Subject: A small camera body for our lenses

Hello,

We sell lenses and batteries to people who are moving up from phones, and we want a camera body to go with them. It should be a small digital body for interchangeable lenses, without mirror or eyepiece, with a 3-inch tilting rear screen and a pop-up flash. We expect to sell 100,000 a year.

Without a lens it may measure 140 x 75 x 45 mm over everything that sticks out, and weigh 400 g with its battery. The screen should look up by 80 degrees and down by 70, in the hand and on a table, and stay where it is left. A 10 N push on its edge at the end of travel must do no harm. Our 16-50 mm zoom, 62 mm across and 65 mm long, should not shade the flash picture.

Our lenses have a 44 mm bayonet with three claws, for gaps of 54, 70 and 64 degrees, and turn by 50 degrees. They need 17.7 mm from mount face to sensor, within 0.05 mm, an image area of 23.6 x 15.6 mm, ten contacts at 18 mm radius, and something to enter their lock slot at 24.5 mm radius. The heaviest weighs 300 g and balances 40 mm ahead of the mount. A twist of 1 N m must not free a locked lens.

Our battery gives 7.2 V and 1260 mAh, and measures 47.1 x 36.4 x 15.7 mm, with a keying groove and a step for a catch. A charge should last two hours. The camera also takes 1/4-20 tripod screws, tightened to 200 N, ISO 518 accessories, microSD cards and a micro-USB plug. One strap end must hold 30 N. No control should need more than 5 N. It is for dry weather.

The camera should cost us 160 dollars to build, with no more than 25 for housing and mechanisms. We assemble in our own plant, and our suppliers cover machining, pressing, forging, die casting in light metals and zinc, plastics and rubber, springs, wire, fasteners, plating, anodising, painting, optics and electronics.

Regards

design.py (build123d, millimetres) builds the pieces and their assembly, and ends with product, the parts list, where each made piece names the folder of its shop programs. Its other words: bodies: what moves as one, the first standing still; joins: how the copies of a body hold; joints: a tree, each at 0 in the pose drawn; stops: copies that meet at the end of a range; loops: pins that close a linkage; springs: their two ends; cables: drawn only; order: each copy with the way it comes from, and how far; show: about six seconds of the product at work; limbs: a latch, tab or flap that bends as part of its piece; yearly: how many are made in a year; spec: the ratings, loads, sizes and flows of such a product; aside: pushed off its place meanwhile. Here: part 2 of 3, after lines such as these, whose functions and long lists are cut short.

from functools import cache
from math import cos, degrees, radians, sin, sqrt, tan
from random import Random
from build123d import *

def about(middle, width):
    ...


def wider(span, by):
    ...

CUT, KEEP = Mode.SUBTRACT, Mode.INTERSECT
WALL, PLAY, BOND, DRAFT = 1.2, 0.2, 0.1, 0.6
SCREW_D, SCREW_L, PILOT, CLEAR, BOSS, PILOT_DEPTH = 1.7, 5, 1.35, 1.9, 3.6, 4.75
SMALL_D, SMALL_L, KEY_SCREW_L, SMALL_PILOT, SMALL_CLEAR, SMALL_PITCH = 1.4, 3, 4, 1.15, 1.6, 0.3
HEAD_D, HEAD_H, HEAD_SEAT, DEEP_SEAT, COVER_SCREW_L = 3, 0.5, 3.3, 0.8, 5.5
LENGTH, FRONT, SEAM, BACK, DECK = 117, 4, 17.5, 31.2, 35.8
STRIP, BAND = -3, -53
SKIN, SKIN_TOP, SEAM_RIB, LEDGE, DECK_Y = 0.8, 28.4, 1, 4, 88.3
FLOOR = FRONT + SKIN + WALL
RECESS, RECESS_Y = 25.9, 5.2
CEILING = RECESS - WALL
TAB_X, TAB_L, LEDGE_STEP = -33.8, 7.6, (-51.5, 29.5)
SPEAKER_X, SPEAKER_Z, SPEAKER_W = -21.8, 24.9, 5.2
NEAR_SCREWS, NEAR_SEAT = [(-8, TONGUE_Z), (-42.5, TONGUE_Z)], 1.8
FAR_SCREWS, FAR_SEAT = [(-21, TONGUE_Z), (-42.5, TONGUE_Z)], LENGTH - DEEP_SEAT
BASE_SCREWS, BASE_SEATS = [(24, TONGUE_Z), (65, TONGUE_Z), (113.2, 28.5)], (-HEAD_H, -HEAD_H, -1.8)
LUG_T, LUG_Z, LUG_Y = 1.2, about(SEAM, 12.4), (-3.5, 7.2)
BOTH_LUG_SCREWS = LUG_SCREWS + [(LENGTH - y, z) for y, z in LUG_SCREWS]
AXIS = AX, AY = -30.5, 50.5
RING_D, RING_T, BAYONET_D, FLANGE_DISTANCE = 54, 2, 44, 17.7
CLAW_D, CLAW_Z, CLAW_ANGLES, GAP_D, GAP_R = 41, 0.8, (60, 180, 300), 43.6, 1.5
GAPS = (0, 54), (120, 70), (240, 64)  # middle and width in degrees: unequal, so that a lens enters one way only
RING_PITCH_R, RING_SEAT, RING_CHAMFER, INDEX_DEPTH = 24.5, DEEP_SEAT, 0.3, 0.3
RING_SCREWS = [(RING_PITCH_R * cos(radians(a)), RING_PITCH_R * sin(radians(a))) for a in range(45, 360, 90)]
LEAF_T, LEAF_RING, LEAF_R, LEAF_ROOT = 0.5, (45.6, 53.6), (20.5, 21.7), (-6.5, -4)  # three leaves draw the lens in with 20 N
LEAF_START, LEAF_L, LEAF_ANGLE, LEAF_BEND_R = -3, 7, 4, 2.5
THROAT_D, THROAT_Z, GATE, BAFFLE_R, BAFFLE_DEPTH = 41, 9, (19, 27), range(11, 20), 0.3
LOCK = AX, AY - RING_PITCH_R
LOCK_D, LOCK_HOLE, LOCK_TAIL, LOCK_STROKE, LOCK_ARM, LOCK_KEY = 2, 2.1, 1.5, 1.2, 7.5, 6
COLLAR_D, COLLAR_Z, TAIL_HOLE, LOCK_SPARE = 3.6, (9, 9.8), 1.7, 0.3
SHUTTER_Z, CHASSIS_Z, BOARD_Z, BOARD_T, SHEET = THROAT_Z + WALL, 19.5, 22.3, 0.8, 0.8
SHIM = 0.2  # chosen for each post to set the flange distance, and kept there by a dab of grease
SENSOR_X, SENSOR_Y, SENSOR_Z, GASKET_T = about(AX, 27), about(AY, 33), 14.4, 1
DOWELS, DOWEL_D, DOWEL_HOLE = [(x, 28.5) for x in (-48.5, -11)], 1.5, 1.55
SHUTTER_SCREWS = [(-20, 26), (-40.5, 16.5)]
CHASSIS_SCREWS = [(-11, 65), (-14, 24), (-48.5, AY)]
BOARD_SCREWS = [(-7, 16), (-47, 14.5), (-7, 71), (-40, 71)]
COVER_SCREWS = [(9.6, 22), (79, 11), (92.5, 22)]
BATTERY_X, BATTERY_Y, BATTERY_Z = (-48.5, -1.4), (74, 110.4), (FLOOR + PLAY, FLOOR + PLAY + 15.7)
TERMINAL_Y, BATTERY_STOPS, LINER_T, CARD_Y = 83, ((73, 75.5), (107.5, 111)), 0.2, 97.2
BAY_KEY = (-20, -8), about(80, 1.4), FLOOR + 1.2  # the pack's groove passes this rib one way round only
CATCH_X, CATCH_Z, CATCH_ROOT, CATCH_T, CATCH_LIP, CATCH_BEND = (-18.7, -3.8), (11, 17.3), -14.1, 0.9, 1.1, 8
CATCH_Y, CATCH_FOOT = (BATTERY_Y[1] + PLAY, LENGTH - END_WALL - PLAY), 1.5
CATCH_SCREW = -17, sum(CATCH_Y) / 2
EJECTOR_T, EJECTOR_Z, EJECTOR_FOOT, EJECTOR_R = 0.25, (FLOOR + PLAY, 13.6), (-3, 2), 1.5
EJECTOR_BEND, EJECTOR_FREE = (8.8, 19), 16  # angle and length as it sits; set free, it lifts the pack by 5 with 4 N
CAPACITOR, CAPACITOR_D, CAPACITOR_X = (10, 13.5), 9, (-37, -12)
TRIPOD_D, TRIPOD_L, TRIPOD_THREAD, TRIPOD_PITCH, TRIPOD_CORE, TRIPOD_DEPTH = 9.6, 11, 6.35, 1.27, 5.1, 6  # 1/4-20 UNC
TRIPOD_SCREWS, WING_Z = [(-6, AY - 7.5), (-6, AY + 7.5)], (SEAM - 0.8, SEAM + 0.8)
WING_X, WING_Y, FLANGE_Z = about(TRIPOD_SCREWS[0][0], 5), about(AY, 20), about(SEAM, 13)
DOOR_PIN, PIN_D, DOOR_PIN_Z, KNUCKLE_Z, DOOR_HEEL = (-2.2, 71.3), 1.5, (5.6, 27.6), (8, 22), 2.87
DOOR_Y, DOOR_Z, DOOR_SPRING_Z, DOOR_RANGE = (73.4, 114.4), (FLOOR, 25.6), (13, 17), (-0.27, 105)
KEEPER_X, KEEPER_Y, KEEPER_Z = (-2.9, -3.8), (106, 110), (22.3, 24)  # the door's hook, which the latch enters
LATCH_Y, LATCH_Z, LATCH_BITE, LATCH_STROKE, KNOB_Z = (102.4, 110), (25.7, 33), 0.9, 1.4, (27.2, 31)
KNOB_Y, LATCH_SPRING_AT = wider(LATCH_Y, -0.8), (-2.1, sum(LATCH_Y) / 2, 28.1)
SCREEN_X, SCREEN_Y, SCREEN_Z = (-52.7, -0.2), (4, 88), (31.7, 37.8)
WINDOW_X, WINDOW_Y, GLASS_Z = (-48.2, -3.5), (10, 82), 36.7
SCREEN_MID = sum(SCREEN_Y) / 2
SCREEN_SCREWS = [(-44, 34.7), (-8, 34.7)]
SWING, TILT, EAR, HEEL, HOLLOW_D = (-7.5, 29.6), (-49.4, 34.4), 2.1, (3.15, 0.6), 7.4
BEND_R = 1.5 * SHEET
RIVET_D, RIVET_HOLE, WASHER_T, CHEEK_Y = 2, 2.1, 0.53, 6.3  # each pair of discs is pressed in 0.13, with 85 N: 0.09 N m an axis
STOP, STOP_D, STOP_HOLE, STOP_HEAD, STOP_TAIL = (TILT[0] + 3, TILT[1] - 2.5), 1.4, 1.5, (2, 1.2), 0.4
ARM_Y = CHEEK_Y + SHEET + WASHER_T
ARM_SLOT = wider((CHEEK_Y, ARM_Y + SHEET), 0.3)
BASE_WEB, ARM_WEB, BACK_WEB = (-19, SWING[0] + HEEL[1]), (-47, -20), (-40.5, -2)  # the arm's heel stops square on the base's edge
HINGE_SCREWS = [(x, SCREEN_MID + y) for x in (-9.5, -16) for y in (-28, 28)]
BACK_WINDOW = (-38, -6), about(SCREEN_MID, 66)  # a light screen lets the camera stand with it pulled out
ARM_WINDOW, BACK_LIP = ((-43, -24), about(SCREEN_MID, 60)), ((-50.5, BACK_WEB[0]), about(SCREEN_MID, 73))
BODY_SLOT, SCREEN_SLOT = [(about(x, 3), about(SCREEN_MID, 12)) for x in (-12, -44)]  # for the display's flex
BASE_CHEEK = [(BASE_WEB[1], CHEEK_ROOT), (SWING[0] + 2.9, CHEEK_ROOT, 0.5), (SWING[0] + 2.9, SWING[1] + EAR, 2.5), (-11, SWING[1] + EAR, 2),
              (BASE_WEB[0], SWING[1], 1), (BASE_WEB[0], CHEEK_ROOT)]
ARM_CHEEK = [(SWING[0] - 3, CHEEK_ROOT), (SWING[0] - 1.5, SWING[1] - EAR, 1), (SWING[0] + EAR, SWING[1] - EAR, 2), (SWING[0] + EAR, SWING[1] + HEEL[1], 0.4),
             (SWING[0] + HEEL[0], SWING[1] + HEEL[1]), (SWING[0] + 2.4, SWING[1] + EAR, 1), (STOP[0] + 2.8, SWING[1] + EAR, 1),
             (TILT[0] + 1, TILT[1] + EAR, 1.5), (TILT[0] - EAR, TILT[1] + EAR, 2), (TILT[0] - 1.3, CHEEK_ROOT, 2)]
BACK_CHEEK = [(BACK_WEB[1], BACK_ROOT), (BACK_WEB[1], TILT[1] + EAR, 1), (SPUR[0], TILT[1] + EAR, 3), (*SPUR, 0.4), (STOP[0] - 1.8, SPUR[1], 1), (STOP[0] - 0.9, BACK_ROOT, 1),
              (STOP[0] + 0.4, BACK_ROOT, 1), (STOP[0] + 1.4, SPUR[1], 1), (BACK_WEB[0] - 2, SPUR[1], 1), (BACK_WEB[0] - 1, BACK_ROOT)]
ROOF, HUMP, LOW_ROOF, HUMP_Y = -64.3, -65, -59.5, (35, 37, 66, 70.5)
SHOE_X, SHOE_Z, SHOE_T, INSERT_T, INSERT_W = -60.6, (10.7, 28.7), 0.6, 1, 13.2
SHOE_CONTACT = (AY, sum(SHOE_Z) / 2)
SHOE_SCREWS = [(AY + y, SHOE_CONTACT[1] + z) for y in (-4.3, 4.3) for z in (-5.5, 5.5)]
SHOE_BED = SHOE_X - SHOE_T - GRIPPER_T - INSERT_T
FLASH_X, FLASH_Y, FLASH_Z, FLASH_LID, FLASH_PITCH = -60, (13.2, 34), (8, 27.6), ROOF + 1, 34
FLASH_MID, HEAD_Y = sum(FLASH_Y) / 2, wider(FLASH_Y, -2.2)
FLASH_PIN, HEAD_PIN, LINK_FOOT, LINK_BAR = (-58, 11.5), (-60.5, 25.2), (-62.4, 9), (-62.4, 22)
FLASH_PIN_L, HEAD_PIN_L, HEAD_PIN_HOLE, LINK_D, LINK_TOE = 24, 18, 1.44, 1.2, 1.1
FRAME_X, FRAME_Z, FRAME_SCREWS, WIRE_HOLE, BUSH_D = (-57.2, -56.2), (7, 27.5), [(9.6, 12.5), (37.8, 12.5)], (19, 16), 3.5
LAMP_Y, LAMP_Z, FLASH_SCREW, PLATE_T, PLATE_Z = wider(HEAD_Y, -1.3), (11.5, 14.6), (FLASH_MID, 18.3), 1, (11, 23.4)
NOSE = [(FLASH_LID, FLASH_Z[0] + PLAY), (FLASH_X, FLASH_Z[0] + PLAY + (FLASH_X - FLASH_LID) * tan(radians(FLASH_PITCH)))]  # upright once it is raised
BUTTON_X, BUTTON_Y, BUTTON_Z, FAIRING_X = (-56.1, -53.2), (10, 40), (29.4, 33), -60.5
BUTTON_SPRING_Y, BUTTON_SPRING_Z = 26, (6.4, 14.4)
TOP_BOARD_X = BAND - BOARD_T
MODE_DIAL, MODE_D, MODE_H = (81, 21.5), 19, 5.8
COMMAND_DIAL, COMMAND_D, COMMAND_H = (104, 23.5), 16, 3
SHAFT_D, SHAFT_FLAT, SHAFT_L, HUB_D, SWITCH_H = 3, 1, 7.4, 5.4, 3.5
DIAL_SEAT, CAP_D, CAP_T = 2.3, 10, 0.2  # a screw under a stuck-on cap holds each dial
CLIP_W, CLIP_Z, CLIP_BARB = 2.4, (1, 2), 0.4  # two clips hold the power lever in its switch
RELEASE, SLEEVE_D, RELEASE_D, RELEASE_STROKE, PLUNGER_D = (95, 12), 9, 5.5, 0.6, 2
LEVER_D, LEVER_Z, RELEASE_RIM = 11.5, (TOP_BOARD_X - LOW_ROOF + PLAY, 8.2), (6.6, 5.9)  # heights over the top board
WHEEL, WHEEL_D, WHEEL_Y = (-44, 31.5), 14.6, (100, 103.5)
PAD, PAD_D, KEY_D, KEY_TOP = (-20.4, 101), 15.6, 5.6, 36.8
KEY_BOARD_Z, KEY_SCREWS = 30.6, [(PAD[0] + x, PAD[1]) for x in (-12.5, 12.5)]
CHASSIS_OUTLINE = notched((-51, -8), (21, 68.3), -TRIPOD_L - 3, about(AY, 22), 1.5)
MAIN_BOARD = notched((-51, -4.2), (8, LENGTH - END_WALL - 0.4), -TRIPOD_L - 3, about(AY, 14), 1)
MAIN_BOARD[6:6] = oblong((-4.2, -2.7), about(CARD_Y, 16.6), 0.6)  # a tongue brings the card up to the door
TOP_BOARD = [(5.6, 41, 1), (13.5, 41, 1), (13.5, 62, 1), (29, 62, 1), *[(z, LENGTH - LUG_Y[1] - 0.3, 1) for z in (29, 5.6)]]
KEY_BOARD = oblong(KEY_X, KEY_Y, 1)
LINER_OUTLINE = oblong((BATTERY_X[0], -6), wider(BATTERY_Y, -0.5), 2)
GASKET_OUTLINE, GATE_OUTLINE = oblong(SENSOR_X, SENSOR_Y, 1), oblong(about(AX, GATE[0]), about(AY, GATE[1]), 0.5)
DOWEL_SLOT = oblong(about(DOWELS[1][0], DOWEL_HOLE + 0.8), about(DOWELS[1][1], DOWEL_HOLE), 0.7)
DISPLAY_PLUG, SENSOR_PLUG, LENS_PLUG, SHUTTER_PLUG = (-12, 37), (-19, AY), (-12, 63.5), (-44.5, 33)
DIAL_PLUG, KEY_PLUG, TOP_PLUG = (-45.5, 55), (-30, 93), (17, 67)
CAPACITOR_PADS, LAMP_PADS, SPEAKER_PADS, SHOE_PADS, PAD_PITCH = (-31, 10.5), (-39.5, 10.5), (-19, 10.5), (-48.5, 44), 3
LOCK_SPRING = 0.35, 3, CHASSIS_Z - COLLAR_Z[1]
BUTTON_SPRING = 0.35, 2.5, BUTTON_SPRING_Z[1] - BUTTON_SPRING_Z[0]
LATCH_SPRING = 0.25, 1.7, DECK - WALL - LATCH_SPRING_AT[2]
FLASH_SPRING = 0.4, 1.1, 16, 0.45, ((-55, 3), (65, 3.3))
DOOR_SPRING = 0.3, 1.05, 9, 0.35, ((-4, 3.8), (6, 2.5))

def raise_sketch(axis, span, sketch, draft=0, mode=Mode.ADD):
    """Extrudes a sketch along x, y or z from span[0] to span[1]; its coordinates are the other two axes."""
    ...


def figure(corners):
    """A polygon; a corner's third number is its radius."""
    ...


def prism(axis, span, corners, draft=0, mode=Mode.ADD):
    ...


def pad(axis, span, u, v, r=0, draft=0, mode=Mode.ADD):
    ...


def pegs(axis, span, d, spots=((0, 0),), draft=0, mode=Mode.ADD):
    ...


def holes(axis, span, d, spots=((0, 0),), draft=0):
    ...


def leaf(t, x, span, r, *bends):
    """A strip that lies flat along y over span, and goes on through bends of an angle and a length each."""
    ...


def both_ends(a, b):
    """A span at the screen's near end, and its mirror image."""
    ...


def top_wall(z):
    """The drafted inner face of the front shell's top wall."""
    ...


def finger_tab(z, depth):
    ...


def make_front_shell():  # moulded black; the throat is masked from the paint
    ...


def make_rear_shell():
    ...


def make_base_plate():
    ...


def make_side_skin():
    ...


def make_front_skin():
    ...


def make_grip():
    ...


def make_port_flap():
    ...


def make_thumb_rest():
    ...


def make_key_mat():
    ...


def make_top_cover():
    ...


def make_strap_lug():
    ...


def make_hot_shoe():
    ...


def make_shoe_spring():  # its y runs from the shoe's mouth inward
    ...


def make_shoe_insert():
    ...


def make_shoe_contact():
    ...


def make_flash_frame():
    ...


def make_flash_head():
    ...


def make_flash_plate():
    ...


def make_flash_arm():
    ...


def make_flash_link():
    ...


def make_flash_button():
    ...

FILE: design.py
def spring_legs(wire, r, turns, pitch, legs):
    """Root and tip of the two legs of a torsion spring about z."""
    coil = (turns + (legs[1][0] - legs[0][0]) / 360) * pitch
    for way, (angle, length) in zip((-1, 1), legs):
        c, s = cos(radians(angle)), sin(radians(angle))
        root = Vector(r * c, r * s, way * coil / 2)
        yield root, root + Vector(-s, c) * way * length

def torsion_spring(wire, r, *more):
    legs = list(spring_legs(wire, r, *more))
    z = wider([root.Z for root, _ in legs], wire * 0.6)
    with BuildPart() as p:
        pegs("z", z, 2 * r + wire * 1.1)
        holes("z", z, 2 * r - wire * 1.1)
        for root, tip in legs:
            with BuildSketch(Plane(root, z_dir=tip - root)):
                Circle(wire / 2)
            extrude(amount=(tip - root).length)
    return p.part


def make_flash_spring():
    return torsion_spring(*FLASH_SPRING)


def make_door_spring():
    return torsion_spring(*DOOR_SPRING)


def shaft_section(play=0):
    with BuildSketch() as s:
        Circle((SHAFT_D + play) / 2)
        split(bisect_by=Plane.YZ.offset(SHAFT_FLAT + play / 2), keep=Keep.BOTTOM)
    return s.sketch


def knurl(d, teeth):
    return [((d / 2 - 0.4 * (k % 2)) * cos(radians(180 * k / teeth)), (d / 2 - 0.4 * (k % 2)) * sin(radians(180 * k / teeth))) for k in range(2 * teeth)]


def make_dial(d, height, rows):
    with BuildPart() as p:
        prism("z", (0, height), knurl(d, 2 * d), DRAFT)
        with BuildSketch(Plane.XZ):
            with Locations(*[(d / 2 + 0.3, height * k / rows) for k in range(1, rows + 1)]):
                RegularPolygon(0.55, 4)
        revolve(axis=Axis.Z, mode=CUT)
        holes("z", (0, height - WALL), d - 3.4, draft=1)
        pegs("z", (height - WALL, -2), HUB_D, draft=DRAFT)
        raise_sketch("z", (-2, SHAFT_L - LEVER_Z[0]), shaft_section(BOND), mode=CUT)
        holes("z", (0, height), SMALL_CLEAR)
        holes("z", (height, DIAL_SEAT), HEAD_SEAT, draft=DRAFT)
        holes("z", (height, height - CAP_T), CAP_D + PLAY)
    return p.part


def make_dial_cap():
    return make_round(CAP_D, CAP_T)


def make_mode_dial():
    return make_dial(MODE_D, MODE_H, 5)


def make_command_dial():
    return make_dial(COMMAND_D, COMMAND_H, 3)


def make_thumb_wheel():
    width = WHEEL_Y[1] - WHEEL_Y[0]
    with BuildPart() as p:
        prism("z", (0, width), knurl(WHEEL_D, 32), DRAFT)
        holes("z", (0, width - 1.5), WHEEL_D - 3.6, draft=1)
        pegs("z", (width, 0), HUB_D, draft=1)
        raise_sketch("z", (0, width), shaft_section(BOND), mode=CUT)
    return p.part


def make_power_lever():
    foot, top = LEVER_Z
    with BuildPart() as p:
        pegs("z", LEVER_Z, LEVER_D)
        pad("z", LEVER_Z, (-8.5, 0), about(0, 3), 1)
        chamfer(p.edges().group_by(Axis.Z)[-1], 0.4)
        pegs("z", (foot, SWITCH_H), SLEEVE_D + 0.1, draft=1)
        pegs("z", (SWITCH_H, CLIP_Z[0]), SLEEVE_D - BOND)
        with BuildPart():
            pegs("z", CLIP_Z[::-1], SLEEVE_D - BOND + 2 * CLIP_BARB, draft=22)
            pad("z", CLIP_Z, about(0, CLIP_W), about(0, LEVER_D), mode=KEEP)
        for x in about(0, CLIP_W + 1):
            pad("z", (CLIP_Z[0], foot), about(x, 1), about(0, LEVER_D), mode=CUT)
        holes("z", (1, top - 1), SLEEVE_D - 1.9, draft=DRAFT)
        holes("z", LEVER_Z, RELEASE_D + 0.3)
        pad("z", (1, SWITCH_H), (0, SLEEVE_D), about(0, 1.7), mode=CUT)
    return p.part


def make_release_button():
    d, z = RELEASE_RIM
    with BuildPart() as p:
        pegs("z", (z, LEVER_Z[1] + 2 * RELEASE_STROKE), RELEASE_D)
        fillet(p.edges().sort_by(Axis.Z)[-1], 0.6)
        pegs("z", (z, z + 1), d)
        pegs("z", (z, 3), 4, draft=1)
        holes("z", (3, 5), PLUNGER_D - 0.05)
        holes("z", (5, 8), 1.4)
    return p.part


def claw_gap(middle, width):
    reach = BAYONET_D * cos(radians(width / 2)), BAYONET_D * sin(radians(width / 2))
    with BuildSketch() as s:
        Polygon((0, 0), (reach[0], -reach[1]), reach, align=None)
        Circle(GAP_D / 2, mode=KEEP)
        fillet(s.vertices().sort_by(Axis.Y)[:: len(s.vertices()) - 1], GAP_R)
    return s.sketch.rotate(Axis.Z, middle)


def make_mount_ring():
    with BuildPart() as p:
        pegs("z", (0, RING_T), RING_D)
        chamfer(p.edges().sort_by(Axis.Z)[0], RING_CHAMFER)
        holes("z", (0, RING_T), CLAW_D)
        holes("z", (0, CLAW_Z), BAYONET_D)
        for gap in GAPS:
            raise_sketch("z", (0, RING_T), claw_gap(*gap), mode=CUT)
        with Locations((-RING_PITCH_R, 0, INDEX_DEPTH / 2)):  # the index that a lens is offered to
            Cone(INDEX_DEPTH * tan(radians(70)), 0, INDEX_DEPTH, mode=CUT)
        holes("z", (0, RING_T), CLEAR, RING_SCREWS)
        holes("z", (0, RING_SEAT), HEAD_SEAT, RING_SCREWS)
        holes("z", (0, RING_T), LOCK_HOLE, [(0, -RING_PITCH_R)])
    return p.part


def make_mount_spring():
    with BuildPart() as finger:
        pad("z", (0, LEAF_T), (LEAF_R[0], RING_PITCH_R), LEAF_ROOT)
        add(leaf(LEAF_T, LEAF_R, (LEAF_ROOT[1], LEAF_START), LEAF_BEND_R, (LEAF_ANGLE, LEAF_L)))
    with BuildPart() as p:
        pegs("z", (0, LEAF_T), LEAF_RING[1])
        holes("z", (0, LEAF_T), LEAF_RING[0])
        add([finger.part.rotate(Axis.Z, angle) for angle in CLAW_ANGLES])
        holes("z", (0, LEAF_T), CLEAR, RING_SCREWS)
        holes("z", (0, LEAF_T), LOCK_D + 2 * PLAY, [(0, -RING_PITCH_R)])
    return p.part


def lock_pin_profile():
    r, tail, stop, end = LOCK_D / 2, LOCK_TAIL / 2, CHASSIS_Z - LOCK_SPARE, CHASSIS_Z + SHEET + LOCK_STROKE
    return [(0, 0), (r - 0.2, 0), (r, 0.2), (r, COLLAR_Z[0]), (COLLAR_D / 2, COLLAR_Z[0]), (COLLAR_D / 2, COLLAR_Z[1]), (r, COLLAR_Z[1]), (r, stop), (tail, stop), (tail, end - 0.5), (tail - 0.35, end), (0, end)]

def make_lock_pin():
    with BuildPart() as p:
        revolve(Plane.XZ * figure(lock_pin_profile()), Axis.Z)
    return p.part


def make_lock_button():
    with BuildPart() as p:
        pad("z", (FLOOR + LOCK_STROKE, COLLAR_Z[0]), about(0, 4.6), (-LOCK_ARM, 2.3), 2)
        pegs("z", (COLLAR_Z[0], FRONT - PLAY - LOCK_SPARE), LOCK_KEY, [(0, -LOCK_ARM)], DRAFT)
        fillet(p.edges().sort_by(Axis.Z)[0], 0.5)
        holes("z", (COLLAR_Z[0], FRONT + WALL), LOCK_KEY - 2.8, [(0, -LOCK_ARM)], 1)
        holes("z", (FLOOR, COLLAR_Z[0]), LOCK_D + BOND)
    return p.part

def make_chassis():  # the sensor is glued on in a jig that takes the two dowel holes
    with BuildPart() as p:
        prism("z", (0, SHEET), CHASSIS_OUTLINE)
        holes("z", (0, SHEET), CLEAR, CHASSIS_SCREWS)
        holes("z", (0, SHEET), TAIL_HOLE, [LOCK])
        holes("z", (0, SHEET), DOWEL_HOLE, DOWELS[:1])
        prism("z", (0, SHEET), DOWEL_SLOT, mode=CUT)
    return p.part


def make_sensor_gasket():  # seals shutter to sensor against dust and light
    with BuildPart() as p:
        prism("z", (0, GASKET_T), GASKET_OUTLINE)
        prism("z", (0, GASKET_T), GATE_OUTLINE, mode=CUT)
    return p.part


def tripod_casting():
    with BuildPart() as p:
        for end in 0, -TRIPOD_L:
            pegs("x", (WING_X[1], end), TRIPOD_D, [(AY, SEAM)], 1)
        pad("x", WING_X[::-1], WING_Y, WING_Z, 0.3, DRAFT)
        pad("x", (WING_X[1], -WALL - 0.07), WING_Y, FLANGE_Z, 1.5, 1)  # the screw's pull goes through this flange into the base
        holes("x", (0, -TRIPOD_DEPTH - 2), TRIPOD_CORE - 0.3, [(AY, SEAM)], 2)
    return p.part


def make_tripod_socket():
    r, core, tip = TRIPOD_THREAD / 2, TRIPOD_CORE / 2, WALL - TRIPOD_L
    with BuildPart() as p:
        add(tripod_casting())
        holes("z", WING_Z, CLEAR, TRIPOD_SCREWS)
        bore = figure([(0, 0), (0, r), (-TRIPOD_DEPTH, r), (-TRIPOD_DEPTH, core), (tip + 0.6 * core, core), (tip, 0)])
        revolve(Pos(0, AY, SEAM) * bore, Axis((0, AY, SEAM), (1, 0, 0)), mode=CUT)
    return p.part


def make_battery_door():
    (_, y1), (z0, z1), (x, y), y0 = wider(DOOR_Y, -PLAY), wider(DOOR_Z, -PLAY), DOOR_PIN, BATTERY_Y[0] + 0.3
    with BuildPart() as p:
        prism("x", (0, -WALL), [(y0, z0), (y1, z0, 3.3), (y1, z1, 3.3), (y0, z1)])
        prism("z", KNUCKLE_Z, [(0, y), (x - 1.5, y), (x, y0 - 0.7), (-WALL, y0 - 0.4), (-WALL, y0), (0, y0)])
        pegs("z", KNUCKLE_Z, BOSS, [DOOR_PIN])
        holes("z", KNUCKLE_Z, PIN_D + 0.1, [DOOR_PIN])
        pad("x", (0, -WALL), (y - 2, y + 1.9), DOOR_SPRING_Z, mode=CUT)
        pad("x", (-WALL, x - 2), (y - 2, y0), DOOR_SPRING_Z, mode=CUT)
        (near, far), (foot, throat) = KEEPER_X, KEEPER_Z
        prism("y", KEEPER_Y, [(-WALL, foot), (far, foot), (far, z1, 0.4), (near, z1), (near, throat), (-WALL, throat)])
    return p.part


def make_door_latch():  # a fingernail slides it back; the shutting door does so by the bevel
    x, tip = KEEPER_X[0], DOOR_Z[1] - PLAY - LATCH_BITE
    with BuildPart() as p:
        pad("x", (-WALL, x), LATCH_Y, LATCH_Z)
        pad("x", (-WALL, x), about(LATCH_SPRING_AT[1], 2), (LATCH_SPRING_AT[2], DECK), mode=CUT)
        prism("y", KEEPER_Y, [(-WALL, LATCH_Z[0]), (-WALL, DOOR_Z[1] - 0.1), (x + 0.2, tip), (x, tip), (x, LATCH_Z[0])])
        pad("x", (-WALL, -0.1), KNOB_Y, KNOB_Z, 0.5)
        for z in about(sum(KNOB_Z) / 2, 1.6):
            prism("y", KNOB_Y, [(0, z - 0.6), (-0.6, z + 0.3), (0, z + 0.4)], mode=CUT)
    return p.part


def make_battery_catch():  # hooks over a step in the pack's end; the entering pack bends it aside
    (x0, x1), (y0, y1), (z0, _), end, lip = CATCH_X, CATCH_Y, CATCH_Z, BATTERY_X[1] - 0.1, BATTERY_Y[1] - CATCH_LIP
    back = y0 + CATCH_T
    with BuildPart() as p:
        pad("z", (z0, z0 + CATCH_FOOT), (x0, CATCH_ROOT), CATCH_Y)
        prism("z", CATCH_Z, [(CATCH_ROOT - WALL, y0), (x1, y0), (x1, lip), (x1 + 0.3, lip), (end, y0 + 0.3), (end, back), (CATCH_ROOT, back, 0.5), (CATCH_ROOT, y1), (CATCH_ROOT - WALL, y1)])
        holes("z", CATCH_Z, CLEAR, [CATCH_SCREW])
    return p.part


def make_battery_spring():  # ejects the pack; a cover screw clamps it
    with BuildPart() as p:
        add(leaf(EJECTOR_T, [COVER_SCREWS[1][1] - z for z in EJECTOR_Z], EJECTOR_FOOT, EJECTOR_R, EJECTOR_BEND))
        holes("z", (0, EJECTOR_T), CLEAR)
    return p.part


def channel(z, y, web, cheek, t=SHEET, r=BEND_R):
    """A web at height z, as wide as y, with a cheek bent up at each end."""
    pad("x", web, y, (z, z + 8), t + r)
    pad("x", web, wider(y, -t), (z + t, z + 7), r, mode=CUT)
    pad("x", web, y, (z + t + r, z + 8), mode=CUT)
    for span in zip(y, wider(y, -t)):
        prism("y", span, cheek)


def across(y):
    return y, 2 * SCREEN_MID - y


def make_hinge_base():
    with BuildPart() as p:
        channel(RECESS, across(CHEEK_Y), BASE_WEB, BASE_CHEEK)
        holes("y", SCREEN_Y, RIVET_HOLE, [SWING])
        pad("z", (RECESS, BACK), *BODY_SLOT, 1, mode=CUT)
        holes("z", (RECESS, BACK), SMALL_D, HINGE_SCREWS)
    return p.part


def make_hinge_arm():
    with BuildPart() as p:
        channel(RECESS, across(ARM_Y), ARM_WEB, ARM_CHEEK)
        pad("z", (RECESS, BACK), *ARM_WINDOW, 1, mode=CUT)
        holes("y", SCREEN_Y, RIVET_HOLE, [SWING, TILT])
        holes("y", SCREEN_Y, STOP_HOLE, [STOP])
    return p.part


def make_stop_pin():
    d, height = STOP_HEAD
    with BuildPart() as p:
        pegs("z", (0, height), d)
        pegs("z", (0, -SHEET), STOP_D)
        pegs("z", (-SHEET, -SHEET - STOP_TAIL), d)
    return p.part


def make_screen_back():
    z = (SCREEN_Z[0], SCREEN_Z[0] + SHEET)
    with BuildPart() as p:
        channel(z[0], across(CHEEK_Y), BACK_WEB, BACK_CHEEK)
        pad("z", z, *BACK_LIP)
        for opening in SCREEN_SLOT, BACK_WINDOW:
            pad("z", z, *opening, 1, mode=CUT)
        holes("y", SCREEN_Y, RIVET_HOLE, [TILT])
        holes("y", SCREEN_Y, SMALL_D, SCREEN_SCREWS)
    return p.part


def make_screen_bezel():
    (x0, x1), (y0, _), (z0, z1) = SCREEN_X, SCREEN_Y, SCREEN_Z
    with BuildPart() as room:
        pad("z", (z0, GLASS_Z), wider(SCREEN_X, -1), wider(SCREEN_Y, -WALL), draft=DRAFT)
        fillet(room.edges().group_by(Axis.Z)[-1].sort_by(Axis.X)[0], EAR)
        fillet(room.edges().group_by(Axis.Z)[-1].sort_by(Axis.X)[-1], 0.8)
        for x, _ in SCREEN_SCREWS:
            for y in both_ends(y0, CHEEK_Y):
                pad("z", (GLASS_Z, z0), about(x, 4.6), y, draft=DRAFT, mode=CUT)
    with BuildPart() as p:
        prism("y", SCREEN_Y, [(x0, z0, 2), (x0, 35.3, 4), (x0 + 1.2, z1, 1.2), (x1, z1, 2), (x1, z0, 0.7)])
        chamfer([e for e in p.edges().filter_by(Plane.XZ)], 0.6)
        add(room.part, mode=CUT)
        pad("z", (z0, z0 + 1.6), (x0 - 1, TILT[0]), wider(SCREEN_Y, -WALL), mode=CUT)
        pad("z", (GLASS_Z, z1), WINDOW_X, WINDOW_Y, 0.3, mode=CUT)
        prism("y", (y0, y0 + WALL), finger_tab(z0 + 0.4, 1.4))
        pad("y", (y0, y0 - 0.6), about(TAB_X, TAB_L), about(SCREEN_SCREWS[0][1], 1.2), 0.4, draft=10)
        holes("y", SCREEN_Y, SMALL_CLEAR, SCREEN_SCREWS)
        for y in both_ends(y0, y0 + DEEP_SEAT):
            holes("y", y, HEAD_SEAT, SCREEN_SCREWS)
        for y in both_ends(*ARM_SLOT):  # room for the hinge's cheeks
            pad("z", (z0 - 1, GLASS_Z), (x0 - 1, TILT[0] + 1), sorted(y), draft=DRAFT, mode=CUT)
    return p.part


def make_main_board():
    with BuildPart() as p:
        prism("z", (0, BOARD_T), MAIN_BOARD)
        holes("z", (0, BOARD_T), CLEAR, BOARD_SCREWS)
    return p.part


def make_top_board():
    with BuildPart() as p:
        prism("z", (0, BOARD_T), TOP_BOARD)
        holes("z", (0, BOARD_T), CLEAR, [(z, y) for y, z in COVER_SCREWS[1:]])
    return p.part


def make_key_board():
    with BuildPart() as p:
        prism("z", (0, BOARD_T), KEY_BOARD)
        holes("z", (0, BOARD_T), SMALL_CLEAR, KEY_SCREWS)
    return p.part


def make_bay_liner():  # keeps the battery off the main board
    with BuildPart() as p:
        prism("z", (0, LINER_T), LINER_OUTLINE)
    return p.part


def coil_spring(wire, d, length):
    return make_round(d, length, d - 2 * wire)


def make_lock_spring():
    return coil_spring(*LOCK_SPRING)


def make_button_spring():
    return coil_spring(*BUTTON_SPRING)


def make_latch_spring():
    return coil_spring(*LATCH_SPRING)



def make_block(x, y, z, r=0):
    with BuildPart() as p:
        pad("z", z, x, y, r)
    return p.part


def make_round(d, length, bore=0):
    with BuildPart() as p:
        pegs("z", (0, length), d)
        if bore:
            holes("z", (0, length), bore)
    return p.part


def make_screw(d, length):
    with BuildPart() as p:
        pegs("z", (0, HEAD_H), HEAD_D)
        pegs("z", (0, -length), d)
        chamfer(p.edges().filter_by(GeomType.CIRCLE).sort_by(Axis.Z)[::3], 0.15)
        for u, v in (1.8, 0.45), (0.45, 1.8):
            pad("z", (HEAD_H, 0.1), about(0, u), about(0, v), draft=10, mode=CUT)
    return p.part


def make_rivet():
    grip = 2 * SHEET + WASHER_T
    with BuildPart() as p:
        pegs("z", (0, -grip), RIVET_D)
        pegs("z", (0, 1), 3.5, draft=40)
        pegs("z", (-grip, -grip - 1), 3.5, draft=40)
    return p.part


def make_shutter():
    z = SHUTTER_Z
    with BuildPart() as p:
        pad("z", (z, z + 3.5), (-46, -13.5), about(AY, 36), 2)
        pad("z", (z, z + 8.5), (-46, -35), (19.5, 34), 1)
        for x, y in SHUTTER_SCREWS:
            pad("z", (z, z + WALL), about(x, 4.4), (y - 2.2, 36), 2)
        holes("z", (z, z + WALL), CLEAR, SHUTTER_SCREWS)
        pad("z", (z, z + 3.5), about(AX, GATE[0]), about(AY, GATE[1]), mode=CUT)
    return p.part


def make_sensor():
    with BuildPart() as p:
        pad("z", (SENSOR_Z, CHASSIS_Z), SENSOR_X, SENSOR_Y, 1)
        pad("z", (SENSOR_Z, FLANGE_DISTANCE), about(AX, 16), about(AY, 24), mode=CUT)
        pad("z", (SENSOR_Z, SENSOR_Z + 1), about(AX, GATE[0] + 2.4), about(AY, GATE[1] + 2.4), mode=CUT)
    return p.part


def make_lens_contacts():
    with BuildPart() as p:
        with BuildSketch(Plane.XY.offset(THROAT_Z)):
            SlotArc(Edge.make_circle(18, start_angle=-30, end_angle=30), 3.4)
        extrude(amount=3, dir=(0, 0, -1))
        pegs("z", (THROAT_Z - 3, THROAT_Z - 4), 1.1, [(18 * cos(radians(a)), 18 * sin(radians(a))) for a in range(-27, 28, 6)])
    return p.part


def make_battery():
    with BuildPart() as p:
        pad("x", BATTERY_X, BATTERY_Y, BATTERY_Z, 3)
        pad("x", (BATTERY_X[0], BAY_KEY[0][1] + 1), wider(BAY_KEY[1], 0.3), (FLOOR, BAY_KEY[2] + 0.3), mode=CUT)
        pad("x", (CATCH_X[1], 0), (BATTERY_Y[1] - 3, LENGTH), wider(CATCH_Z, 0.5), mode=CUT)
    return p.part


def make_battery_terminal():
    with BuildPart() as p:
        pad("z", (14, BOARD_Z), (-51.3, -49.2), about(TERMINAL_Y, 11))
        pegs("x", (-49.2, BATTERY_X[0]), 1.5, [(TERMINAL_Y + y, 17) for y in (-3, 0, 3)])
    return p.part


def make_flash_lamp():
    with BuildPart() as p:
        pad("x", (FLASH_LID, FLASH_X), LAMP_Y, LAMP_Z)
        prism("y", wider(LAMP_Y, -0.8), [*NOSE, (FLASH_X, LAMP_Z[0]), (FLASH_LID, LAMP_Z[0])])
    return p.part


def make_switch(x, width, height, bore):
    with BuildPart() as p:
        pad("z", (0, height), x, about(0, width), 0.5)
        holes("z", (0.5, height), bore + 0.05)
    return p.part


def make_switch_shaft(tapped):
    with BuildPart() as p:
        pegs("z", (0.5, SWITCH_H + 0.4), SHAFT_D)
        raise_sketch("z", (SWITCH_H, SHAFT_L), shaft_section())
        if tapped:
            holes("z", (SHAFT_L, SHAFT_L - SMALL_L), SMALL_D)
    return p.part


def make_power_switch():
    with BuildPart() as p:
        pegs("z", (0, SWITCH_H), SLEEVE_D + 3.4)
        holes("z", (0.5, SWITCH_H), SLEEVE_D + 1.65)
        holes("z", (0, SWITCH_H), SLEEVE_D - 2)
    return p.part


def make_power_rotor():
    with BuildPart() as p:
        pegs("z", (0.5, SWITCH_H), SLEEVE_D + 1.6)
        holes("z", (1, SWITCH_H), SLEEVE_D)
        pad("z", (1, SWITCH_H - PLAY), (0, SLEEVE_D / 2 + 0.3), about(0, 1.55))
        pad("z", (CLIP_Z[0], CLIP_Z[1] + 0.05), about(0, CLIP_W + 0.4), about(0, LEVER_D), mode=CUT)
        holes("z", (0, SWITCH_H), SLEEVE_D - 2)
    return p.part


def facing(way, x, y, z):
    """A place whose z axis points the given way."""
    return Location((x, y, z), {"+x": (0, 90, 0), "-x": (0, -90, 0), "+y": (-90, 0, 0), "-y": (90, 0, 0), "+z": (0, 0, 0), "-z": (180, 0, 0)}[way])


FLASH_COIL = Plane((HEAD_PIN[0], FLASH_MID + 2.7, HEAD_PIN[1]), (0, 0, 1), (0, 1, 0))
DOOR_COIL = Plane((*DOOR_PIN, sum(DOOR_SPRING_Z) / 2))
DIALS = (MODE_DIAL, MODE_H), (COMMAND_DIAL, COMMAND_H)

if __name__ == "__main__":
    screw, small_screw, key_screw = make_screw(SCREW_D, SCREW_L), make_screw(SMALL_D, SMALL_L), make_screw(SMALL_D, KEY_SCREW_L)
    lug, rivet, washer = make_strap_lug(), make_rivet(), make_round(4, WASHER_T, RIVET_HOLE)
    cover_screw, cap, stop_pin, shim = make_screw(SCREW_D, COVER_SCREW_L), make_dial_cap(), make_stop_pin(), make_round(4, SHIM, 2)

    encoder, shaft = make_switch(about(0, 9), 9, SWITCH_H, SHAFT_D), make_switch_shaft(True)
    release, wheel_switch = facing("-x", TOP_BOARD_X, *RELEASE), facing("-y", WHEEL[0], WHEEL_Y[1] + SWITCH_H + 0.4, WHEEL[1])
    shoe_seat, ejector = SHOE_BED + HEAD_H, facing("+x", top_wall(EJECTOR_Z[0]) - 0.04, *COVER_SCREWS[1])
    at_ends = lambda y, spots: [facing(way, x, v, z) for x, z in spots for way, v in (("-y", y), ("+y", 2 * SCREEN_MID - y))]

    assembly = Compound(children=[
        Location() * make_front_shell(),  # Front shell-1
        Location() * make_rear_shell(),  # Rear shell-1
        Location() * make_base_plate(),  # Base plate-1
        Location() * make_top_cover(),  # Top cover-1
        Location() * make_side_skin(),  # Side skin-1
        Location() * make_front_skin(),  # Front skin-1
        Location() * make_grip(),  # Grip-1
        Location() * make_thumb_rest(),  # Thumb rest-1
        Location() * make_port_flap(),  # Port flap-1
        Location(Plane.YZ.offset(BAND)) * lug,  # Strap lug-1
        Location(Plane((BAND + LUG_T, LENGTH, 0), (0, -1, 0), (-1, 0, 0))) * lug,  # Strap lug-2
        Pos(*AXIS) * make_mount_ring(),  # Mount ring-1
        Pos(*AXIS, RING_T) * make_mount_spring(),  # Mount spring-1
        Pos(*AXIS) * make_lens_contacts(),  # Lens contacts-1
        Pos(*LOCK) * make_lock_pin(),  # Lock pin-1
        Pos(*LOCK) * make_lock_button(),  # Lock button-1
        Pos(*LOCK, COLLAR_Z[1]) * make_lock_spring(),  # Lock spring-1
        Location() * make_shutter(),  # Shutter-1
        Location() * make_sensor(),  # Image sensor-1
        Pos(*AXIS) * make_block(about(0, GATE[0] + 2), about(0, GATE[1] + 2), (SENSOR_Z, SENSOR_Z + 1)),  # Filter glass-1
        Pos(0, 0, SENSOR_Z - GASKET_T) * make_sensor_gasket(),  # Sensor gasket-1
        Pos(0, 0, CHASSIS_Z) * make_chassis(),  # Chassis-1
        *[Pos(*at, CHASSIS_Z - SHIM) * shim for at in CHASSIS_SCREWS],  # Sensor shim
        Location() * make_tripod_socket(),  # Tripod socket-1
        facing("+x", CAPACITOR_X[0], *CAPACITOR) * make_round(CAPACITOR_D, CAPACITOR_X[1] - CAPACITOR_X[0]),  # Flash capacitor-1
        Pos(SPEAKER_X, LEDGE, CEILING) * make_block(about(0, 12), (0.2, 2.7), (-6, 0), 0.5),  # Speaker-1
        Pos(0, 0, BOARD_Z) * make_main_board(),  # Main board-1
        Pos(0, 0, BOARD_Z - LINER_T) * make_bay_liner(),  # Bay liner-1
        Location() * make_battery_terminal(),  # Battery terminal-1
        Location() * make_battery(),  # Battery-1
        Location() * make_battery_catch(),  # Battery catch-1
        ejector * make_battery_spring(),  # Battery spring-1
        Location() * make_battery_door(),  # Battery door-1
        Pos(*DOOR_PIN, DOOR_PIN_Z[0]) * make_round(PIN_D, DOOR_PIN_Z[1] - DOOR_PIN_Z[0]),  # Door pin-1
        Location(DOOR_COIL) * make_door_spring(),  # Door spring-1
        Location() * make_door_latch(),  # Door latch-1
        Pos(LATCH_SPRING_AT) * make_latch_spring(),  # Latch spring-1
        Location() * make_hinge_base(),  # Hinge base-1
        Location() * make_hinge_arm(),  # Hinge arm-1
        Location() * make_screen_back(),  # Screen back-1
        Location() * make_screen_bezel(),  # Screen bezel-1
        Location() * make_block(wider(WINDOW_X, 0.8), wider(WINDOW_Y, 0.45), (SCREEN_Z[0] + SHEET, GLASS_Z)),  # Display-1
        Location() * make_block(wider(WINDOW_X, -0.15), wider(WINDOW_Y, -0.15), (GLASS_Z, SCREEN_Z[1] - 0.1), 0.3),  # Screen window-1
        *[at * rivet for at in at_ends(CHEEK_Y, [SWING, TILT])],  # Rivet
        *[at * washer for at in at_ends(ARM_Y, [SWING, TILT])],  # Disc spring
        *[at * stop_pin for at in at_ends(ARM_Y, [STOP])],  # Stop pin
        Location() * make_key_mat(),  # Key mat-1
        Pos(0, 0, KEY_BOARD_Z) * make_key_board(),  # Key board-1
        wheel_switch * make_switch(about(0, 9), 6, SWITCH_H, SHAFT_D).fuse(make_block(about(0, 9), (BOARD_Z + BOARD_T - WHEEL[1], -2), (0, SWITCH_H))),  # Wheel encoder-1
        wheel_switch * make_switch_shaft(False),  # Wheel encoder shaft-1
        facing("-y", WHEEL[0], WHEEL_Y[1], WHEEL[1]) * make_thumb_wheel(),  # Thumb wheel-1
        Location() * make_hot_shoe(),  # Hot shoe-1
        Location(Plane((SHOE_X - SHOE_T, AY, SHOE_Z[1]), (0, 1, 0), (-1, 0, 0))) * make_shoe_spring(),  # Shoe spring-1
        Location() * make_shoe_insert(),  # Shoe insert-1
        facing("-x", shoe_seat, *SHOE_CONTACT) * make_shoe_contact(),  # Shoe contact-1
        Location() * make_flash_frame(),  # Flash frame-1
        Location() * make_flash_head(),  # Flash head-1
        Location() * make_flash_plate(),  # Flash plate-1
        Location() * make_flash_lamp(),  # Flash lamp-1
        facing("-x", FLASH_PIN[0], 0, FLASH_PIN[1]) * make_flash_arm(),  # Flash arm-1
        Location() * make_flash_link(),  # Flash link-1
        facing("+y", FLASH_PIN[0], FLASH_MID - FLASH_PIN_L / 2, FLASH_PIN[1]) * make_round(PIN_D, FLASH_PIN_L),  # Flash pin-1
        facing("+y", HEAD_PIN[0], FLASH_MID - HEAD_PIN_L / 2, HEAD_PIN[1]) * make_round(PIN_D, HEAD_PIN_L),  # Head pin-1
        facing("+x", FRAME_X[0] - 0.1, *WIRE_HOLE) * make_round(BUSH_D, 1.5, 2.5),  # Wire bush-1
        Location(FLASH_COIL) * make_flash_spring(),  # Flash spring-1
        Location() * make_flash_button(),  # Flash button-1
        Pos(sum(BUTTON_X) / 2, BUTTON_SPRING_Y, BUTTON_SPRING_Z[0]) * make_button_spring(),  # Button spring-1
        facing("-x", BAND, 0, 0) * make_top_board(),  # Top board-1
        facing("-x", TOP_BOARD_X, *MODE_DIAL) * encoder,  # Mode switch-1
        facing("-x", TOP_BOARD_X, *MODE_DIAL) * shaft,  # Mode switch shaft-1
        facing("-x", TOP_BOARD_X, *COMMAND_DIAL) * encoder,  # Dial encoder-1
        facing("-x", TOP_BOARD_X, *COMMAND_DIAL) * shaft,  # Dial encoder shaft-1
        facing("-x", LOW_ROOF - PLAY, *MODE_DIAL) * make_mode_dial(),  # Mode dial-1
        facing("-x", LOW_ROOF - PLAY, *COMMAND_DIAL) * make_command_dial(),  # Command dial-1
        *[facing("-x", LOW_ROOF - PLAY - DIAL_SEAT, *at) * small_screw for at, _ in DIALS],  # Dial screw
        *[facing("-x", LOW_ROOF - PLAY - height + CAP_T, *at) * cap for at, height in DIALS],  # Dial cap
        release * make_power_switch(),  # Power switch-1
        release * make_power_rotor(),  # Power switch rotor-1
        release * make_power_lever(),  # Power lever-1
        release * make_switch(about(0, 4), 4, 2, PLUNGER_D),  # Release switch-1
        release * Pos(0, 0, 0.5 + RELEASE_STROKE) * make_round(PLUNGER_D, 3.9),  # Release switch plunger-1
        release * make_release_button(),  # Release button-1
        *[facing("-z", AX + x, AY + y, RING_SEAT) * screw for x, y in RING_SCREWS],  # Mount screw
        *[Pos(*at, SHUTTER_Z + WALL) * screw for at in SHUTTER_SCREWS],  # Shutter screw
        *[Pos(*at, CHASSIS_Z + SHEET) * screw for at in CHASSIS_SCREWS],  # Chassis screw
        *[Pos(*at, WING_Z[1]) * screw for at in TRIPOD_SCREWS],  # Socket screw
        *[Pos(*at, BOARD_Z + BOARD_T) * screw for at in BOARD_SCREWS],  # Board screw
        *[facing("+x", top_wall(z), y, z) * cover_screw for y, z in COVER_SCREWS[::2]],  # Cover screw
        ejector * Pos(0, 0, EJECTOR_T) * cover_screw,  # Cover screw-3
        Pos(*CATCH_SCREW, CATCH_Z[0] + CATCH_FOOT) * screw,  # Catch screw-1
        *[facing("-x", BAND, *at) * screw for at in BOTH_LUG_SCREWS],  # Lug screw
        *[facing("+x", FRAME_X[1], *at) * screw for at in FRAME_SCREWS],  # Frame screw
        facing("+x", FLASH_X + PLATE_T - HEAD_H, *FLASH_SCREW) * small_screw,  # Flash screw-1
        *[facing("-x", shoe_seat, *at) * screw for at in SHOE_SCREWS],  # Shoe screw
        *[facing("-y", x, NEAR_SEAT, z) * screw for x, z in NEAR_SCREWS],  # Case screw
        *[facing("+y", x, FAR_SEAT, z) * screw for x, z in FAR_SCREWS],  # Case screw
        *[facing("+x", x, *at) * screw for x, at in zip(BASE_SEATS, BASE_SCREWS)],  # Base screw
        *[at * small_screw for at in at_ends(SCREEN_Y[0] + DEEP_SEAT, SCREEN_SCREWS)],  # Screen screw
        *[facing("-z", *at, CEILING) * small_screw for at in HINGE_SCREWS],  # Hinge screw
        *[facing("-z", *at, KEY_BOARD_Z) * key_screw for at in KEY_SCREWS],  # Key screw
    ])


def copies(name, *numbers):
    return [f"{name}-{n}" for n in numbers]


def put(what, way, travel=30):
    """One step of assembly: a piece, a group or a list of copies comes in from that side."""
    names = what if isinstance(what, list) else [what if what[0] == "@" else f"{what}-1"]
    return {"put": names, "from": [int(way[0] + "1") * (a == way[1]) for a in "xyz"], "travel": travel}


def joint(name, kind, at, axis, on="body", **more):
    return {"name": name, "type": kind, "on": on, "moves": name, "at": at, "axis": axis, **more}


def cable(finish, *points, d=0.5):
    """A wire or flex through points; a fourth item names the moving body that carries the point."""
    spots = [Vector(p[:3]) for p in points]
    ways = [(b - a).normalized() for a, b in zip(spots, spots[1:])]
    return {"d": d, "finish": finish, "through": [[(*p, "body")[3], p[:3], list((a + b).normalized())] for p, a, b in zip(points, ways[:1] + ways, ways + ways[-1:])]}


SILVER, BLACK, RUBBER, STAINLESS = "#cfd0d3 paint", "#1c1c1e plastic", "#262425 rubber", "stainless steel 304"
MADE = [
    ("PC-ABS", SILVER, ["Front shell", "Base plate", "Top cover", "Battery door", "Flash head", "Flash button", "Mode dial", "Command dial", "Power lever", "Release button"]),
    ("PC-ABS", BLACK, ["Rear shell", "Screen bezel", "Flash plate", "Shoe insert", "Thumb wheel", "Lock button"]),
    ("acetal (POM)", BLACK, ["Door latch"]),
    ("acetal (POM)", "orange plastic", ["Battery catch"]),
    ("PC", "#cfd0d3 plastic", ["Dial cap"]),
    ("foam", RUBBER, ["Sensor gasket"]),
    ("rubber NBR", RUBBER, ["Side skin", "Front skin", "Grip", "Thumb rest", "Port flap"]),
    ("silicone", RUBBER, ["Key mat"]),
    (STAINLESS, "stainless steel", ["Chassis", "Lock pin", "Stop pin", "Lock spring", "Button spring", "Latch spring", "Flash arm", "Flash link"]),
    (STAINLESS, "nickel", ["Hot shoe"]),
    ("stainless steel 420", "blackened steel", ["Hinge base", "Hinge arm", "Screen back"]),  # hardened to 44 HRC after bending and tapping
    ("stainless spring steel 301", "stainless steel", ["Strap lug", "Mount spring", "Flash spring", "Door spring", "Battery spring", "Shoe spring"]),
    ("zinc", "zinc", ["Flash frame", "Tripod socket"]),
    ("brass C360", "chrome", ["Mount ring"]),
    ("brass C260", "nickel", ["Shoe contact"]),
    ("PET", BLACK, ["Bay liner"]),
    ("FR4", "green plastic", ["Main board", "Top board", "Key board"]),
]
BOUGHT = [
    ("focal-plane shutter unit for APS-C, 30 s to 1/4000 s, with 3 V drive", BLACK, 20, ["Shutter"]),
    ("APS-C CMOS image sensor module 23.6 x 15.6, 3.3 V 0.5 W", "#27443f plastic", 12, ["Image sensor"]),
    ("infrared-cut filter glass 29 x 21 x 1", "clear", 1.5, ["Filter glass"]),
    ("10-way spring-pin contact block", "gold", 1, ["Lens contacts"]),
    ("photoflash capacitor 330 V 60 uF, 9 x 25", BLACK, 3, ["Flash capacitor"]),
    ("xenon flash lamp unit with reflector, trigger coil and Fresnel window", "white plastic", 1, ["Flash lamp"]),
    ("micro speaker 12 x 6, 32 ohm 0.5 W", BLACK, 1, ["Speaker"]),
    ("3-way sprung battery connector, 3 A, 0.6 N a pin, 1.4 mm stroke", BLACK, 0.5, ["Battery terminal"]),  # its pins are drawn 1 mm pressed in
    ("lithium-ion battery pack 7.2 V 1260 mAh with protection and thermistor, keyed", BLACK, 47, ["Battery"]),
    ("3 inch LCD display module with backlight and steel back, 3.3 V 0.5 W", "#b9b9be plastic", 24, ["Display"]),
    ("cover glass 71.7 x 44.4 x 1", "clear", 8, ["Screen window"]),
    ("9 mm rotary code switch, 12 positions, 4-bit Gray code, with mounting lugs", BLACK, 0.35, ["Mode switch", "Mode switch shaft"]),
    ("9 mm rotary encoder, 12 detents, with mounting lugs", BLACK, 0.35, ["Dial encoder", "Dial encoder shaft"]),
    ("9 mm right-angle rotary encoder, 12 detents, with mounting lugs", BLACK, 0.5, ["Wheel encoder", "Wheel encoder shaft"]),
    ("hollow-shaft rotary switch, 2 detents at 30 degrees", BLACK, 0.3, ["Power switch", "Power switch rotor"]),
    ("two-stage tactile switch 1.2 N / 3 N", BLACK, 0.1, ["Release switch", "Release switch plunger"]),
]
SCREWS = [
    ("1.7 x 5, thread-forming for plastics", SCREW_D, SCREW_L, -0.5, ["Mount", "Shutter", "Chassis", "Socket", "Board", "Lug", "Frame", "Shoe", "Case", "Base", "Catch"]),
    ("1.7 x 5.5, thread-forming for plastics", SCREW_D, COVER_SCREW_L, -0.5, ["Cover"]),
    ("1.4 x 4, thread-forming for plastics", SMALL_D, KEY_SCREW_L, -0.45, ["Key"]),
    ("1.4 x 3, thread-forming for plastics", SMALL_D, SMALL_L, -0.45, ["Flash"]),
    ("M1.4 x 3 with locking patch", SMALL_D, SMALL_L, SMALL_PITCH, ["Screen", "Hinge", "Dial"]),
]
pieces = {
    **{n: {"folder": n.lower().replace(" ", "_"), "material": material, "finish": finish} for material, finish, names in MADE for n in names},
    **{n: {"bought": name, "finish": finish, "grams": grams} for name, finish, grams, names in BOUGHT for n in names},
    **{f"{n} screw": {"bought": f"wafer-head cross screw {size}", "material": "steel", "finish": "#7a7370 paint",
                      "threads": [{"male": True, "d": d, "pitch": pitch, "from": [0, 0, 0], "to": [0, 0, -length]}]} for size, d, length, pitch, names in SCREWS for n in names},
    "Rivet": {"bought": f"RIVET {RIVET_D}x{2 * SHEET + WASHER_T:.2f}"},  # named by its grip; stainless, and set until the hinge has its torque
    "Sensor shim": {"bought": "shim washer 2 x 4, 0.05 to 0.35 thick in steps of 0.01", "material": STAINLESS, "finish": "stainless steel"},
    "Disc spring": {"bought": "disc spring 4 x 2.1 x 0.25 for friction hinges, two in series, greased, free height 0.66", "material": "spring steel", "finish": "stainless steel", "flexible": True},
    "Wire bush": {"bought": "silicone cable bush 3.5 x 2.5 x 1.5", "material": "silicone", "finish": RUBBER},
    "Door pin": {"bought": "ISO2338 1.5x22"},
    "Flash pin": {"bought": "ISO2338 1.5x24"},
    "Head pin": {"bought": "knurled hinge pin 1.5 x 18 for plastics", "material": "brass C360", "finish": "nickel"},
}
pieces["Stop pin"]["set"] = True
pieces["Front shell"]["inside"] = BLACK
pieces["Battery spring"]["flexible"] = True
for n in "Mode switch shaft", "Dial encoder shaft":
    pieces[n]["threads"] = [{"male": False, "d": SMALL_D, "pitch": SMALL_PITCH, "from": [0, 0, SHAFT_L], "to": [0, 0, SHAFT_L - SMALL_L]}]
head_leg, arm_leg, wall_leg, door_leg = (list(at.from_local_coords(tip)) for at, spring in ((FLASH_COIL, FLASH_SPRING), (DOOR_COIL, DOOR_SPRING)) for _, tip in spring_legs(*spring))
button_spring = [[sum(BUTTON_X) / 2, BUTTON_SPRING_Y, z] for z in BUTTON_SPRING_Z]
over, flex = BOARD_Z + BOARD_T + 0.6, "#b8741a plastic"
cables = []

for s, colour in (-1, "red plastic"), (1, "black plastic"):  # each flex and wire pair, out and back
    step, top, y, mid = s * PAD_PITCH / 2, BOARD_Z + BOARD_T, WIRE_HOLE[0] - s * 0.55, SCREEN_MID + s
    cables += [
        cable(flex, (DISPLAY_PLUG[0] + s, DISPLAY_PLUG[1] + 3, over), (-12 + s / 2, mid - 1, over), (-12, mid, 28), (-22, mid, 28.5, "swing"),
              (-43, mid, 28.5, "swing"), (-44, mid, 31, "tilt"), (-44, mid, SCREEN_Z[0] + SHEET, "tilt")),
        cable(flex, *[(x, AY + s, z) for x, z in ((-17, 18), (-13.2, 19), (-13.2, 23), (SENSOR_PLUG[0] + 3, over))]),
        cable(flex, (-12, AY + 2 * s, THROAT_Z), (-12, AY + 2 + s, 19), (-12, AY + 5 + s, over), (LENS_PLUG[0] + s, LENS_PLUG[1] - 3, over)),
        cable(flex, *[(x, SHUTTER_PLUG[1] + s, z) for x, z in ((-46, 13), (-51.3, 17), (-51.4, 19), (-51.4, 23.2), (SHUTTER_PLUG[0] - 3, over))]),
        cable(flex, (TOP_BOARD_X - 0.6, TOP_PLUG[1] - 3, TOP_PLUG[0] + s), (-54.4, 59, 18 + s), (-53.8, DIAL_PLUG[1] + s, 23), (DIAL_PLUG[0] - 3, DIAL_PLUG[1] + s, over)),
        cable(flex, (PAD[0] + s, PAD[1] - 5, KEY_BOARD_Z - 0.6), (-24 + s, 96, 27.5), (KEY_PLUG[0] + s, 99, 25), (KEY_PLUG[0] + s, KEY_PLUG[1] + 3, over)),
        cable(colour, (CAPACITOR_X[0], CAPACITOR[0] + step, CAPACITOR[1]), (-39, CAPACITOR[0] + step, 16), (-37, 10.5 + s, 20), (CAPACITOR_PADS[0] + step, CAPACITOR_PADS[1], BOARD_Z)),
        cable(colour, (SPEAKER_PADS[0] + step, LEDGE + 2.7, 20), (SPEAKER_PADS[0] + step, 9.5, 20.5), (SPEAKER_PADS[0] + step, SPEAKER_PADS[1], BOARD_Z)),
        cable(RUBBER, (-61.5, y, LAMP_Z[1], "flash head"), (-60.9, y, 23, "flash head"), (-59.4, y, 24, "flash"), (-58.45, y, 22.5, "flash"), (-58.4, y, 18, "flash"),
              (FRAME_X[1], y, WIRE_HOLE[1]), (-54.5, y, 20), (-52, y, over), (-44, y - 2, over), (-42, y - 5, over), (LAMP_PADS[0] - step, LAMP_PADS[1], top), d=1),
        cable(colour, (SHOE_X, AY - 2.4, SHOE_CONTACT[1]) if s > 0 else (-57, *SHOE_CONTACT), (-55, AY - 1.2 - s, 20.5), (-52, SHOE_PADS[1] - step, over), (SHOE_PADS[0], SHOE_PADS[1] - step, top)),
    ]
DOOR_OPEN = {"Battery door-1": [20, -45, 0]}  # the door is swung open, not moved aside

product = {
    "name": "Mirrorless camera body with tilting screen and pop-up flash",
    "yearly": 100000,
    "pieces": pieces,
    "bodies": {
        "body": ["Front shell-1"],
        "swing": ["Hinge arm-1", *copies("Stop pin", 1, 2)],
        "tilt": ["Screen back-1", "Screen bezel-1", "Display-1", "Screen window-1", *copies("Screen screw", 1, 2, 3, 4),
                 *copies("Rivet", 3, 4), *copies("Disc spring", 3, 4)],
        "flash": ["Flash arm-1"],
        "flash link": ["Flash link-1"],
        "flash head": ["Flash head-1", "Flash plate-1", "Flash lamp-1", "Flash screw-1", "Head pin-1"],
        "flash button": ["Flash button-1"],
        "mode dial": ["Mode dial-1", "Mode switch shaft-1", "Dial screw-1", "Dial cap-1"],
        "command dial": ["Command dial-1", "Dial encoder shaft-1", "Dial screw-2", "Dial cap-2"],
        "thumb wheel": ["Thumb wheel-1", "Wheel encoder shaft-1"],
        "power": ["Power lever-1", "Power switch rotor-1"],
        "release": ["Release button-1", "Release switch plunger-1"],
        "lens lock": ["Lock pin-1", "Lock button-1"],
        "door": ["Battery door-1"],
        "door latch": ["Door latch-1"],
        "battery": ["Battery-1"],
    },
